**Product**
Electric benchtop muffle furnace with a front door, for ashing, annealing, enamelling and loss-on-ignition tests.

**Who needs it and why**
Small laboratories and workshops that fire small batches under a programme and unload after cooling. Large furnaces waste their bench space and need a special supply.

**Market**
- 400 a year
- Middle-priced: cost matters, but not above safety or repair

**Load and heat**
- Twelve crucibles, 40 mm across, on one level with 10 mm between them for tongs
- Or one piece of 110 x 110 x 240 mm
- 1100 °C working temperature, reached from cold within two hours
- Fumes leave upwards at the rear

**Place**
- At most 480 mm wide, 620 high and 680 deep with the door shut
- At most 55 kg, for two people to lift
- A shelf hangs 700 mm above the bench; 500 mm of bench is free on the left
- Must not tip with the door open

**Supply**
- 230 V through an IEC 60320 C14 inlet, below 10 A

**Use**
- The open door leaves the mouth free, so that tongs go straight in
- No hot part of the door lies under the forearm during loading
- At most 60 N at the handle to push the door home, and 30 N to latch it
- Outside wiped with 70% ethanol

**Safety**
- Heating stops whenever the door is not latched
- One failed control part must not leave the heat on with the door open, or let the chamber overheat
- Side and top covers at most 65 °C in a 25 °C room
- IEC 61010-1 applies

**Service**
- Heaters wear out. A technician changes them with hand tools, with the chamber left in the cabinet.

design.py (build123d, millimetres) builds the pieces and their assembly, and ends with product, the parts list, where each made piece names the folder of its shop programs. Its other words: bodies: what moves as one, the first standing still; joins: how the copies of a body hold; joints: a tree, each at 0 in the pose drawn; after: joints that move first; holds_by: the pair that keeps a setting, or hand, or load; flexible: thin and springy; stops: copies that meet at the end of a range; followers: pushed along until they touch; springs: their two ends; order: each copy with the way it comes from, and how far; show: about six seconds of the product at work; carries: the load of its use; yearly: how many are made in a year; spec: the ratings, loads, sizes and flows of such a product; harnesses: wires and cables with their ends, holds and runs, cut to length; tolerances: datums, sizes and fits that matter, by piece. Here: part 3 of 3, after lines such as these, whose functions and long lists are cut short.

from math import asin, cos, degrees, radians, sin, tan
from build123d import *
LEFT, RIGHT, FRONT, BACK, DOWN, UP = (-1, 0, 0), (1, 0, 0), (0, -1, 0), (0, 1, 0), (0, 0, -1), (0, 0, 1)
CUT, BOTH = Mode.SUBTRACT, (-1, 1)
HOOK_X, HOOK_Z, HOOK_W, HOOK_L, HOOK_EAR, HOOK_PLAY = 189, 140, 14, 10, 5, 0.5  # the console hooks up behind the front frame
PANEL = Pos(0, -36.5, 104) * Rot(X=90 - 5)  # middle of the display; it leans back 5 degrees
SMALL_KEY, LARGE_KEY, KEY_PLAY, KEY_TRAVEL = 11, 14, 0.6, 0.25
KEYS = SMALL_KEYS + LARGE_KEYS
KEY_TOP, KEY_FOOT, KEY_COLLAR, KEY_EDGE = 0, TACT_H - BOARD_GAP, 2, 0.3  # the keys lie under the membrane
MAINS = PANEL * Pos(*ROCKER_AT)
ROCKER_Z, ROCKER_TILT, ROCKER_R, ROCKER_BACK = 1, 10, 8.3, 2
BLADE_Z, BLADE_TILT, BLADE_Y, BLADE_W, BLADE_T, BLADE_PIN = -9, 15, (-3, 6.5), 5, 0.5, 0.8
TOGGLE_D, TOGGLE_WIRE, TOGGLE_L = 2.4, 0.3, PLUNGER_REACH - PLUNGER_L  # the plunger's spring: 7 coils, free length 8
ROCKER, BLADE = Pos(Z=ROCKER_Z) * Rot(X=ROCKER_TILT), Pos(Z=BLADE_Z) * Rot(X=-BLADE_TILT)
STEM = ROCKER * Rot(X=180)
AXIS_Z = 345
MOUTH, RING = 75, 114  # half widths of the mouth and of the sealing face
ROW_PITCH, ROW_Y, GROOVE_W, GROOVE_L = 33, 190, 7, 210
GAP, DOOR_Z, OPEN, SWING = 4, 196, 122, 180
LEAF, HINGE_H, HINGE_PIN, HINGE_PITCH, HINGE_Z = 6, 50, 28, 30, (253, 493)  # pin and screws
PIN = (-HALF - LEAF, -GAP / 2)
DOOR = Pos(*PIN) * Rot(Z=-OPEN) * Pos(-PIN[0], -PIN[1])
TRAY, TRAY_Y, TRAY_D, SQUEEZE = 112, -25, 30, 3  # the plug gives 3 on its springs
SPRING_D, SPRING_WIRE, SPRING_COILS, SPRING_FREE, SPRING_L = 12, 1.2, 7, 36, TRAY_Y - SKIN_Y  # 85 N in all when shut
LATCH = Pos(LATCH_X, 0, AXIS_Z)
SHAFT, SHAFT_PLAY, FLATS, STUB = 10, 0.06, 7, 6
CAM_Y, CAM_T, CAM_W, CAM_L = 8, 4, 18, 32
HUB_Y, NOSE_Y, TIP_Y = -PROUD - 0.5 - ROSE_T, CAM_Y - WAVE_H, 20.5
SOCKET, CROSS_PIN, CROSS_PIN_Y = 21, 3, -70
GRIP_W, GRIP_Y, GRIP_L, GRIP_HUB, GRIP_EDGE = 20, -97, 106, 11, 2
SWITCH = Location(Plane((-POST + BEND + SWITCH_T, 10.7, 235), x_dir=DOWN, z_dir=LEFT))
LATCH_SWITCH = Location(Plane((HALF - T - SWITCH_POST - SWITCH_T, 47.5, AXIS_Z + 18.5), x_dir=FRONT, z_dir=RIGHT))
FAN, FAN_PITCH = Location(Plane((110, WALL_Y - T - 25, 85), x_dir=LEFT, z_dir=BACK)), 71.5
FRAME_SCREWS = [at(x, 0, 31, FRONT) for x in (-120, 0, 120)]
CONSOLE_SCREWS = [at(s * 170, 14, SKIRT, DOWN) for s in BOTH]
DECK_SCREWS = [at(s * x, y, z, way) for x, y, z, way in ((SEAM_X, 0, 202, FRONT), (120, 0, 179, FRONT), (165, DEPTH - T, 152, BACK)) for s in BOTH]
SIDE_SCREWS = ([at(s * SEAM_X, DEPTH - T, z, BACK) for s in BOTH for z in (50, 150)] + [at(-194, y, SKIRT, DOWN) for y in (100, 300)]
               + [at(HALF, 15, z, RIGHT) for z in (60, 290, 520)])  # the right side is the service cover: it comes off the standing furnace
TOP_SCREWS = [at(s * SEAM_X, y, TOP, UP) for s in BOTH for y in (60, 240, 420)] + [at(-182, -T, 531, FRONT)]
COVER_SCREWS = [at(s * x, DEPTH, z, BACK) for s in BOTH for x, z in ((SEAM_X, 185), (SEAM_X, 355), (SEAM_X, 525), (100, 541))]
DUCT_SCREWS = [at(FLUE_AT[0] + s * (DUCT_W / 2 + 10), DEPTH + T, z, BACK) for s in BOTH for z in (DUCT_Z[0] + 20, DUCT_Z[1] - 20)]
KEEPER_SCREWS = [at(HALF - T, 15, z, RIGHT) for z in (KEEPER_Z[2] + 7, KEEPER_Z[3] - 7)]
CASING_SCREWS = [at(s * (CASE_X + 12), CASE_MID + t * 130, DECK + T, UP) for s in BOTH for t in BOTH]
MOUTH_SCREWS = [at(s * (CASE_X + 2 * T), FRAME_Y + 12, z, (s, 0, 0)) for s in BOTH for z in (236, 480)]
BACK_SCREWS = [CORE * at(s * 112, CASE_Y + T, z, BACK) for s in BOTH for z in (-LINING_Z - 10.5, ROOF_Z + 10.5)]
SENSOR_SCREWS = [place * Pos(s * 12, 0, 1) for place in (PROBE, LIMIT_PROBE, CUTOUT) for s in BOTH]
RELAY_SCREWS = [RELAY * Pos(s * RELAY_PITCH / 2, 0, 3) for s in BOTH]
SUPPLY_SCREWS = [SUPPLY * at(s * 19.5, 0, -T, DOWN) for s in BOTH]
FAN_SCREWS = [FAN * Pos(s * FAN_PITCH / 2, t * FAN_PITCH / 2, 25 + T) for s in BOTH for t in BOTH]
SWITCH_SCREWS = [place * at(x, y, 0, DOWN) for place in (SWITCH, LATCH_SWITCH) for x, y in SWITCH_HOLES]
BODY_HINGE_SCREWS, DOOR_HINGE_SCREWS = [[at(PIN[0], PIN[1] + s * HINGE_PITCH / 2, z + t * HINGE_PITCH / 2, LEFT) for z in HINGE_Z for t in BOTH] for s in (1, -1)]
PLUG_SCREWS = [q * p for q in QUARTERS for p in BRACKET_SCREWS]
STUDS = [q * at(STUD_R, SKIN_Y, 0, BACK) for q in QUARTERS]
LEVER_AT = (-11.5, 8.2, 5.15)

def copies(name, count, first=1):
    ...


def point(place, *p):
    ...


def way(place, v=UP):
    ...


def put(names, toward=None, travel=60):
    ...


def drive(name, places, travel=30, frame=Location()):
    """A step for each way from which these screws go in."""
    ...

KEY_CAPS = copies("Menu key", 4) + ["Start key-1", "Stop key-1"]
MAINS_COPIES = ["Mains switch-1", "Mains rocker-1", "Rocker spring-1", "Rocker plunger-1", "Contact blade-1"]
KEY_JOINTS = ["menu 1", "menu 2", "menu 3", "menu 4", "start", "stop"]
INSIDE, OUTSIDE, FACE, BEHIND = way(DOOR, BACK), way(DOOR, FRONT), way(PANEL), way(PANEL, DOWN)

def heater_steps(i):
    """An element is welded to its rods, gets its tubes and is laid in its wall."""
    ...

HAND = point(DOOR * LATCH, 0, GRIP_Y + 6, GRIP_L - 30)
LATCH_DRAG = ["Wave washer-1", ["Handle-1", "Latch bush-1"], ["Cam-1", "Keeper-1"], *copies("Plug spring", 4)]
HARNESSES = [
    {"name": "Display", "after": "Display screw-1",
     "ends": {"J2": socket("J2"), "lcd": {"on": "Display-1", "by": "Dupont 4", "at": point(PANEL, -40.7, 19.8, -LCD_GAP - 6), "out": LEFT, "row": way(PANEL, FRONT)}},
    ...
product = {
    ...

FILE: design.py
    "joints": [
        {"name": "door", "type": "hinge", "on": "cabinet", "moves": "door", "at": [*PIN, HINGE_Z[0]], "axis": UP, "range": [OPEN - SWING, OPEN],
         "holds_by": "hand"},  # it swings freely on upright pins; the latch holds it shut
        # The plug's range is its working travel: it also tilts on its studs, and can be pushed on until its springs close
        {"name": "plug", "type": "slide", "on": "door", "moves": "plug", "at": point(DOOR, 0, TRAY_Y, AXIS_Z), "axis": OUTSIDE, "range": [0, SQUEEZE]},
        {"name": "latch", "type": "hinge", "on": "door", "moves": "handle", "at": point(DOOR * LATCH, 0, 0, 0), "axis": OUTSIDE, "range": [0, 90],
         "after": {"door": OPEN}, "holds_by": ["Wave washer-1", "Cam-1"]},  # it turns just as far with the door open
        *[{"name": name, "type": "hinge", "on": "cabinet", "moves": lever, "at": point(place, *LEVER_AT), "axis": way(place, DOWN), "range": [0, 6.8]}
          for name, lever, place in (("interlock", "lever", SWITCH), ("second interlock", "long lever", LATCH_SWITCH))],
        {"name": "mains", "type": "hinge", "on": "cabinet", "moves": "rocker", "at": point(MAINS, 0, 0, ROCKER_Z), "axis": LEFT, "range": [0, 2 * ROCKER_TILT],
         "holds_by": ["Rocker plunger-1", "Contact blade-1"]},
        {"name": "plunger", "type": "slide", "on": "rocker", "moves": "plunger", "at": point(MAINS * STEM, 0, 0, TOGGLE_L), "axis": way(MAINS * ROCKER), "range": [0, 1]},
        {"name": "contact", "type": "hinge", "on": "cabinet", "moves": "blade", "at": point(MAINS, 0, 0, BLADE_Z), "axis": RIGHT, "range": [0, 2 * BLADE_TILT]},
        {"name": "fan", "type": "hinge", "on": "cabinet", "moves": "rotor", "at": point(FAN, 0, 0, 0), "axis": BACK},
        *[{"name": name, "type": "slide", "on": "cabinet", "moves": name, "at": point(PANEL, *p, 0), "axis": BEHIND, "range": [0, KEY_TRAVEL]} for name, p in zip(KEY_JOINTS, KEYS)],
    ],
    "stops": [
        {"joint": "door", "at": OPEN - SWING, "between": ["Door hinge leaf-1", "Body hinge leaf-1"]},
        {"joint": "plug", "at": 0, "between": ["Plug bracket-1", "Plug washer-1"]},
        *[{"joint": "latch", "at": angle, "between": ["Stop pin-1", "Latch bush-1"]} for angle in (0, 90)],
        *[{"joint": "mains", "at": angle, "between": ["Mains rocker-1", "Mains switch-1"]} for angle in (0, 2 * ROCKER_TILT)],
        *[{"joint": "contact", "at": angle, "between": ["Contact blade-1", "Mains switch-1"]} for angle in (0, 2 * BLADE_TILT)],
    ],
    "followers": [{"joint": "plug", "between": ["Plug-1", "Front board-1"], "toward": -1},
                  {"joint": "interlock", "between": ["Switch lever-1", "Door frame-1"], "toward": -1},
                  {"joint": "second interlock", "between": ["Latch switch lever-1", "Cam-1"], "toward": -1},
                  {"joint": "plunger", "between": ["Rocker plunger-1", "Contact blade-1"], "toward": -1},
                  {"joint": "contact", "between": ["Contact blade-1", "Rocker plunger-1"], "toward": 1}],
    "springs": [*[{"copy": copy, "from": ["door", point(DOOR * p, 0, 0, 0)], "to": ["plug", point(DOOR * p, 0, 0, SPRING_L)]} for copy, p in zip(copies("Plug spring", 4), STUDS)],
                {"copy": "Rocker spring-1", "from": ["rocker", point(MAINS * STEM, 0, 0, 0)], "to": ["plunger", point(MAINS * STEM, 0, 0, TOGGLE_L)]}],
    "order": [
        put("Base-1"), put(copies("Foot nut", 4), UP, 10), put(copies("Earth stud", 3) + copies("Base stud", 6), DOWN, 20),
        put("Mains inlet-1", BACK), put(["Fan-1", "Fan rotor-1"], FRONT), *drive("Fan screw", FAN_SCREWS),
        *[{"put": copies("Fan nut", 2, 2 + s), "path": [[0, -8, 0], [-s * 20, 0, 0]]} for s in BOTH],
        put(["Heat sink-1", "Rail-1", "Power supply-1"], UP), put(copies("Base nut", 6), UP, 40), *drive("Supply screw", SUPPLY_SCREWS),
        put("Solid state relay-1", UP), *drive("Relay screw", RELAY_SCREWS), put(["Contactor-1", "Temperature limiter-1"], UP),
        put(copies("Foot", 4), DOWN, 20), put(copies("Foot screw", 4), DOWN, 20),
        {"group": "frame", "steps": [
            put("Front frame-1"), put(copies("Body hinge nut", 4) + copies("Switch standoff", 2), RIGHT, 10),
            put(["Tie mount-4", "Keeper-1"], LEFT), *drive("Keeper screw", KEEPER_SCREWS),
            put(["Door switch-1", "Switch lever-1"], RIGHT, 20), put(["Latch switch-1", "Latch switch lever-1"], LEFT, 20),
            *drive("Switch screw", SWITCH_SCREWS), put(copies("Switch nut", 2), LEFT, 8)]},
        put("@frame", FRONT), *drive("Frame screw", FRAME_SCREWS), put(copies("Earth nut", 2), UP, 20),
        {"group": "deck", "steps": [put("Deck-1"), put(copies("Grommet", 7), UP, 10)]},
        {"put": ["@deck"], "path": [[0, 20, 0], [0, 0, 5], [0, 60, 0], [0, 0, 100]]}, *drive("Deck screw", DECK_SCREWS),
        {"group": "chamber", "steps": [
            put("Casing floor-1"), put("Casing side-1", RIGHT), put("Casing side-2", LEFT), put("Casing roof-1", DOWN, 20),
            put("Mouth frame-1", FRONT), put("Front board-1", BACK, 420), *drive("Mouth screw", MOUTH_SCREWS),
            *[put(boards, BACK, 400) for boards in ("Floor backup-1", copies("Side backup", 2), "Floor backup-2", copies("Side liner", 2), "Hearth board-1")],
            heater_steps(0), put("@heater 1", BACK, 400), heater_steps(1), put("@heater 2", BACK, 400), put("Hearth board-2", BACK, 400),
            put("Back board-1", BACK, 130), put("Rear backup-1", BACK, 90), put(copies("Collar nut", 4), BACK), put(copies("Lead collar", 4), BACK),
            {"group": "back", "steps": [put("Casing back-1"), put("Earth stud-4", FRONT, 20), put(copies("Tie mount", 3), BACK, 20)]},
            put("@back", BACK), *drive("Back screw", BACK_SCREWS),
            *[put(copies(name, 4), BACK) for name in ("Lead bush", "Lead washer", "Spring washer", "Lead nut")], put("Chimney-1", BACK, 180),
            put(copies("Thermocouple", 2) + ["Thermal cut-out-1"], BACK, 180), *drive("Sensor screw", SENSOR_SCREWS)]},
        {"put": ["@chamber"], "from": UP, "travel": 400}, *drive("Casing screw", CASING_SCREWS),
        put(copies("Spring washer", 4, 5), BACK, 20), put(copies("Terminal nut", 4) + ["Earth nut-4"], BACK, 20),
        {"group": "console", "steps": [
            {"group": "panel", "steps": [put("Panel-1"), put(copies("Board standoff", 7) + copies("Display standoff", 4) + ["Earth stud-5"], FACE, 30)]},
            put("Console-1"), put("@panel", BACK, 100),
            put(["Membrane-1", "Lens-1"], FACE, 30), put("Overlay-1", FACE, 30), put(MAINS_COPIES, FACE, 50), put(KEY_CAPS, BEHIND),
            {"group": "board", "steps": [
                put("Control board-1"), put(copies("Tact switch", 6) + copies("Tact button", 6), FACE, 10), put(copies("Status LED", 2) + ["Alarm LED-1"], FACE, 10)]},
            put("@board", BEHIND), put(copies("Board screw", 7), BEHIND), put("Display-1", BEHIND), put(copies("Display screw", 4), BEHIND), put("Earth nut-5", BEHIND)]},
        {"put": ["@console"], "path": [[0, 0, -HOOK_EAR - HOOK_PLAY / 2], [0, -60, 0]]}, *drive("Console screw", CONSOLE_SCREWS, 10), put("Earth nut-3", UP, 20),
        put("Left side-1", LEFT), put("Right side-1", RIGHT), *drive("Side screw", SIDE_SCREWS),
        put("Top cover-1", UP), *drive("Top screw", TOP_SCREWS),
        put("Rear cover-1", BACK), *drive("Cover screw", COVER_SCREWS), put("Flue duct-1", BACK), *drive("Duct screw", DUCT_SCREWS),
        {"group": "door", "steps": [
            put("Door skin-1"), put(copies("Plug stud", 4) + copies("Plate stud", 2), INSIDE),
            {"group": "rim", "steps": [put("Door frame-1"), put(copies("Door hinge nut", 4), way(DOOR, RIGHT), 10)]},
            put("@rim", INSIDE), put(["Heat shield-1", "Red plate-1"], INSIDE), put(copies("Plate nut", 2), INSIDE), put("Hot sign-1", OUTSIDE, 30),
            {"group": "latch", "steps": [
                put("Spindle-1"), put("Latch bush-1", INSIDE, 90), put("Stop pin-1", way(DOOR, LEFT), 30), put("Handle-1", OUTSIDE, 30), put("Handle pin-1", way(DOOR, RIGHT), 30)]},
            put("@latch", OUTSIDE, 100), *[put(name, INSIDE, 30) for name in ("Bush nut-1", "Wave washer-1", "Cam-1", "Cam washer-1", "Cam nut-1")],
            put(copies("Plug sleeve", 4), INSIDE), put(copies("Plug spring", 4), INSIDE),
            {"group": "plug", "steps": [put("Plug tray-1"), put("Plug-1", INSIDE), put(copies("Plug bracket", 4), INSIDE), *drive("Plug screw", PLUG_SCREWS, frame=DOOR)]},
            {"put": ["@plug"], "path": [[15 * v for v in INSIDE], [0, 0, 4], [60 * v for v in INSIDE]]}, put(copies("Plug washer", 4), INSIDE), put(copies("Plug nut", 4), INSIDE),
            put(copies("Door hinge leaf", 2), way(DOOR, LEFT), 30), *drive("Door hinge screw", DOOR_HINGE_SCREWS, frame=DOOR)]},
        put(copies("Body hinge leaf", 2), LEFT), *drive("Body hinge screw", BODY_HINGE_SCREWS), {"put": ["@door"], "path": [[0, 0, HINGE_H + 1], [-60, -60, 0]]},
        put(copies("Hinge clip", 2), LEFT, 12),
    ],
    "harnesses": HARNESSES,
    "tolerances": {  # these three set the wave washer's gap
        "Handle": {"datums": [[0, HUB_Y, SHAFT / 2 + 2]], "features": [{"at": [GRIP_W / 2 - 2, CROSS_PIN_Y, 0], "d": CROSS_PIN, "position": 0.1}]},
        "Spindle": {"datums": [[FLATS / 2 + 0.5, 0, CAM_Y]], "features": [{"at": [0, 0, CROSS_PIN_Y], "d": CROSS_PIN, "position": 0.1}]},
        "Latch bush": {"datums": [[SHAFT, 0, HUB_Y]], "features": [{"at": [SHAFT / 2 + 1, 0, NOSE_Y], "place": 0.05}]},
    },
    "spec": {
        "size": [719, 876, 558], "grams": 47200, "volts": 230, "watts": 2000,  # the size is with the door standing open
        "hot": {**dict.fromkeys(copies("Heating element", 2), 1330),  # at full power in a chamber of 1100; 1240 at the 60 % that the controller gives over 1000
                **dict.fromkeys(copies("Lead rod", 4), 160), "Chimney-1": 250,  # behind the casing; their inner ends are as hot as the chamber
                **dict.fromkeys(copies("Casing side", 2) + ["Casing roof-1"], 160), "Casing floor-1": 130, "Casing back-1": 100, "Plug tray-1": 140, "Mouth frame-1": 120},
        "range_c": [100, 1100], "wetted": ["Hearth board-1"], "mates": [],  # nothing is wet: the sample stays in its crucible, which stands on the hearth
        "loads": [{"joint": "latch", "newtons": 100}, {"on": "Handle-1", "newtons": 100, "way": DOWN}],
        "acts": [
            {"act": "load crucible", "mate": "crucible", "grip": "Hearth board-1", "at": [0, ROW_Y, AXIS_Z - MOUTH], "curve": [[0, 0.5], [200, 0.5]], "source": "worked"},
            {"act": "door", "joint": "door", "from": 0, "to": OPEN, "grip": "Handle-1", "at": HAND, "hold": "Base-1",
             "by": [["Door hinge leaf-1", "Body hinge leaf-1"], *copies("Plug spring", 4)], "curve": [[0, 1], [OPEN - 1, 1], [OPEN, 48]], "source": "worked"},
            {"act": "lid latch", "joint": "latch", "from": 0, "to": 90, "grip": "Handle-1", "at": HAND, "hold": "Base-1",
             "by": LATCH_DRAG, "curve": [[0, 1], [32, 1], [40, 9], [60, 9], [65, 4], [90, 4]], "source": "worked"},
            {"act": "switch on", "joint": "mains", "from": 0, "to": 2 * ROCKER_TILT, "grip": "Mains rocker-1", "at": point(MAINS, 0, 6, 4), "hold": "Base-1",
             "by": ["Rocker spring-1", ["Rocker plunger-1", "Contact blade-1"]], "curve": [[0, 2.9], [7, 2.2], [11, 0], [13, -0.9], [20, -1.3]], "source": "worked"},
            *[{"act": "key press", "joint": name, "from": 0, "to": KEY_TRAVEL, "grip": cap, "at": point(PANEL, *p, KEY_TOP), "hold": "Base-1",
               "by": ["the switch's snap dome", "Membrane-1"], "curve": [[0, 0], [0.15, 3], [0.2, 2], [KEY_TRAVEL, 3.5]], "source": "worked"}  # a 2.6 N dome and the film
              for name, cap, p in list(zip(KEY_JOINTS, KEY_CAPS, KEYS))[3:]],
            {"act": "unlatch", "joint": "latch", "from": 90, "to": 0, "grip": "Handle-1", "at": HAND, "hold": "Base-1",
             "by": LATCH_DRAG, "curve": [[90, 5], [65, 4], [55, 1], [0, 1]], "source": "worked"},
            {"act": "open door", "joint": "door", "from": OPEN, "to": 0, "grip": "Handle-1", "at": HAND, "hold": "Base-1",
             "by": [["Door hinge leaf-1", "Body hinge leaf-1"], *copies("Plug spring", 4)], "curve": [[OPEN, -48], [OPEN - 1, 1], [0, 1]], "source": "worked"},
        ],
    },
    "show": [
        {"move": {"door": OPEN}, "seconds": 2}, {"move": {"latch": 90}, "seconds": 0.8}, {"move": {"mains": 20}, "seconds": 0.3},
        {"move": {"start": KEY_TRAVEL}, "seconds": 0.2}, {"light": True, "move": {"start": 0, "fan": 1440}, "seconds": 1},
        {"move": {"latch": 0}, "seconds": 0.7}, {"move": {"door": 0}, "seconds": 1.5},
    ],
    "carries": [{"on": ["Hearth board-1"], "newtons": 50}],
}
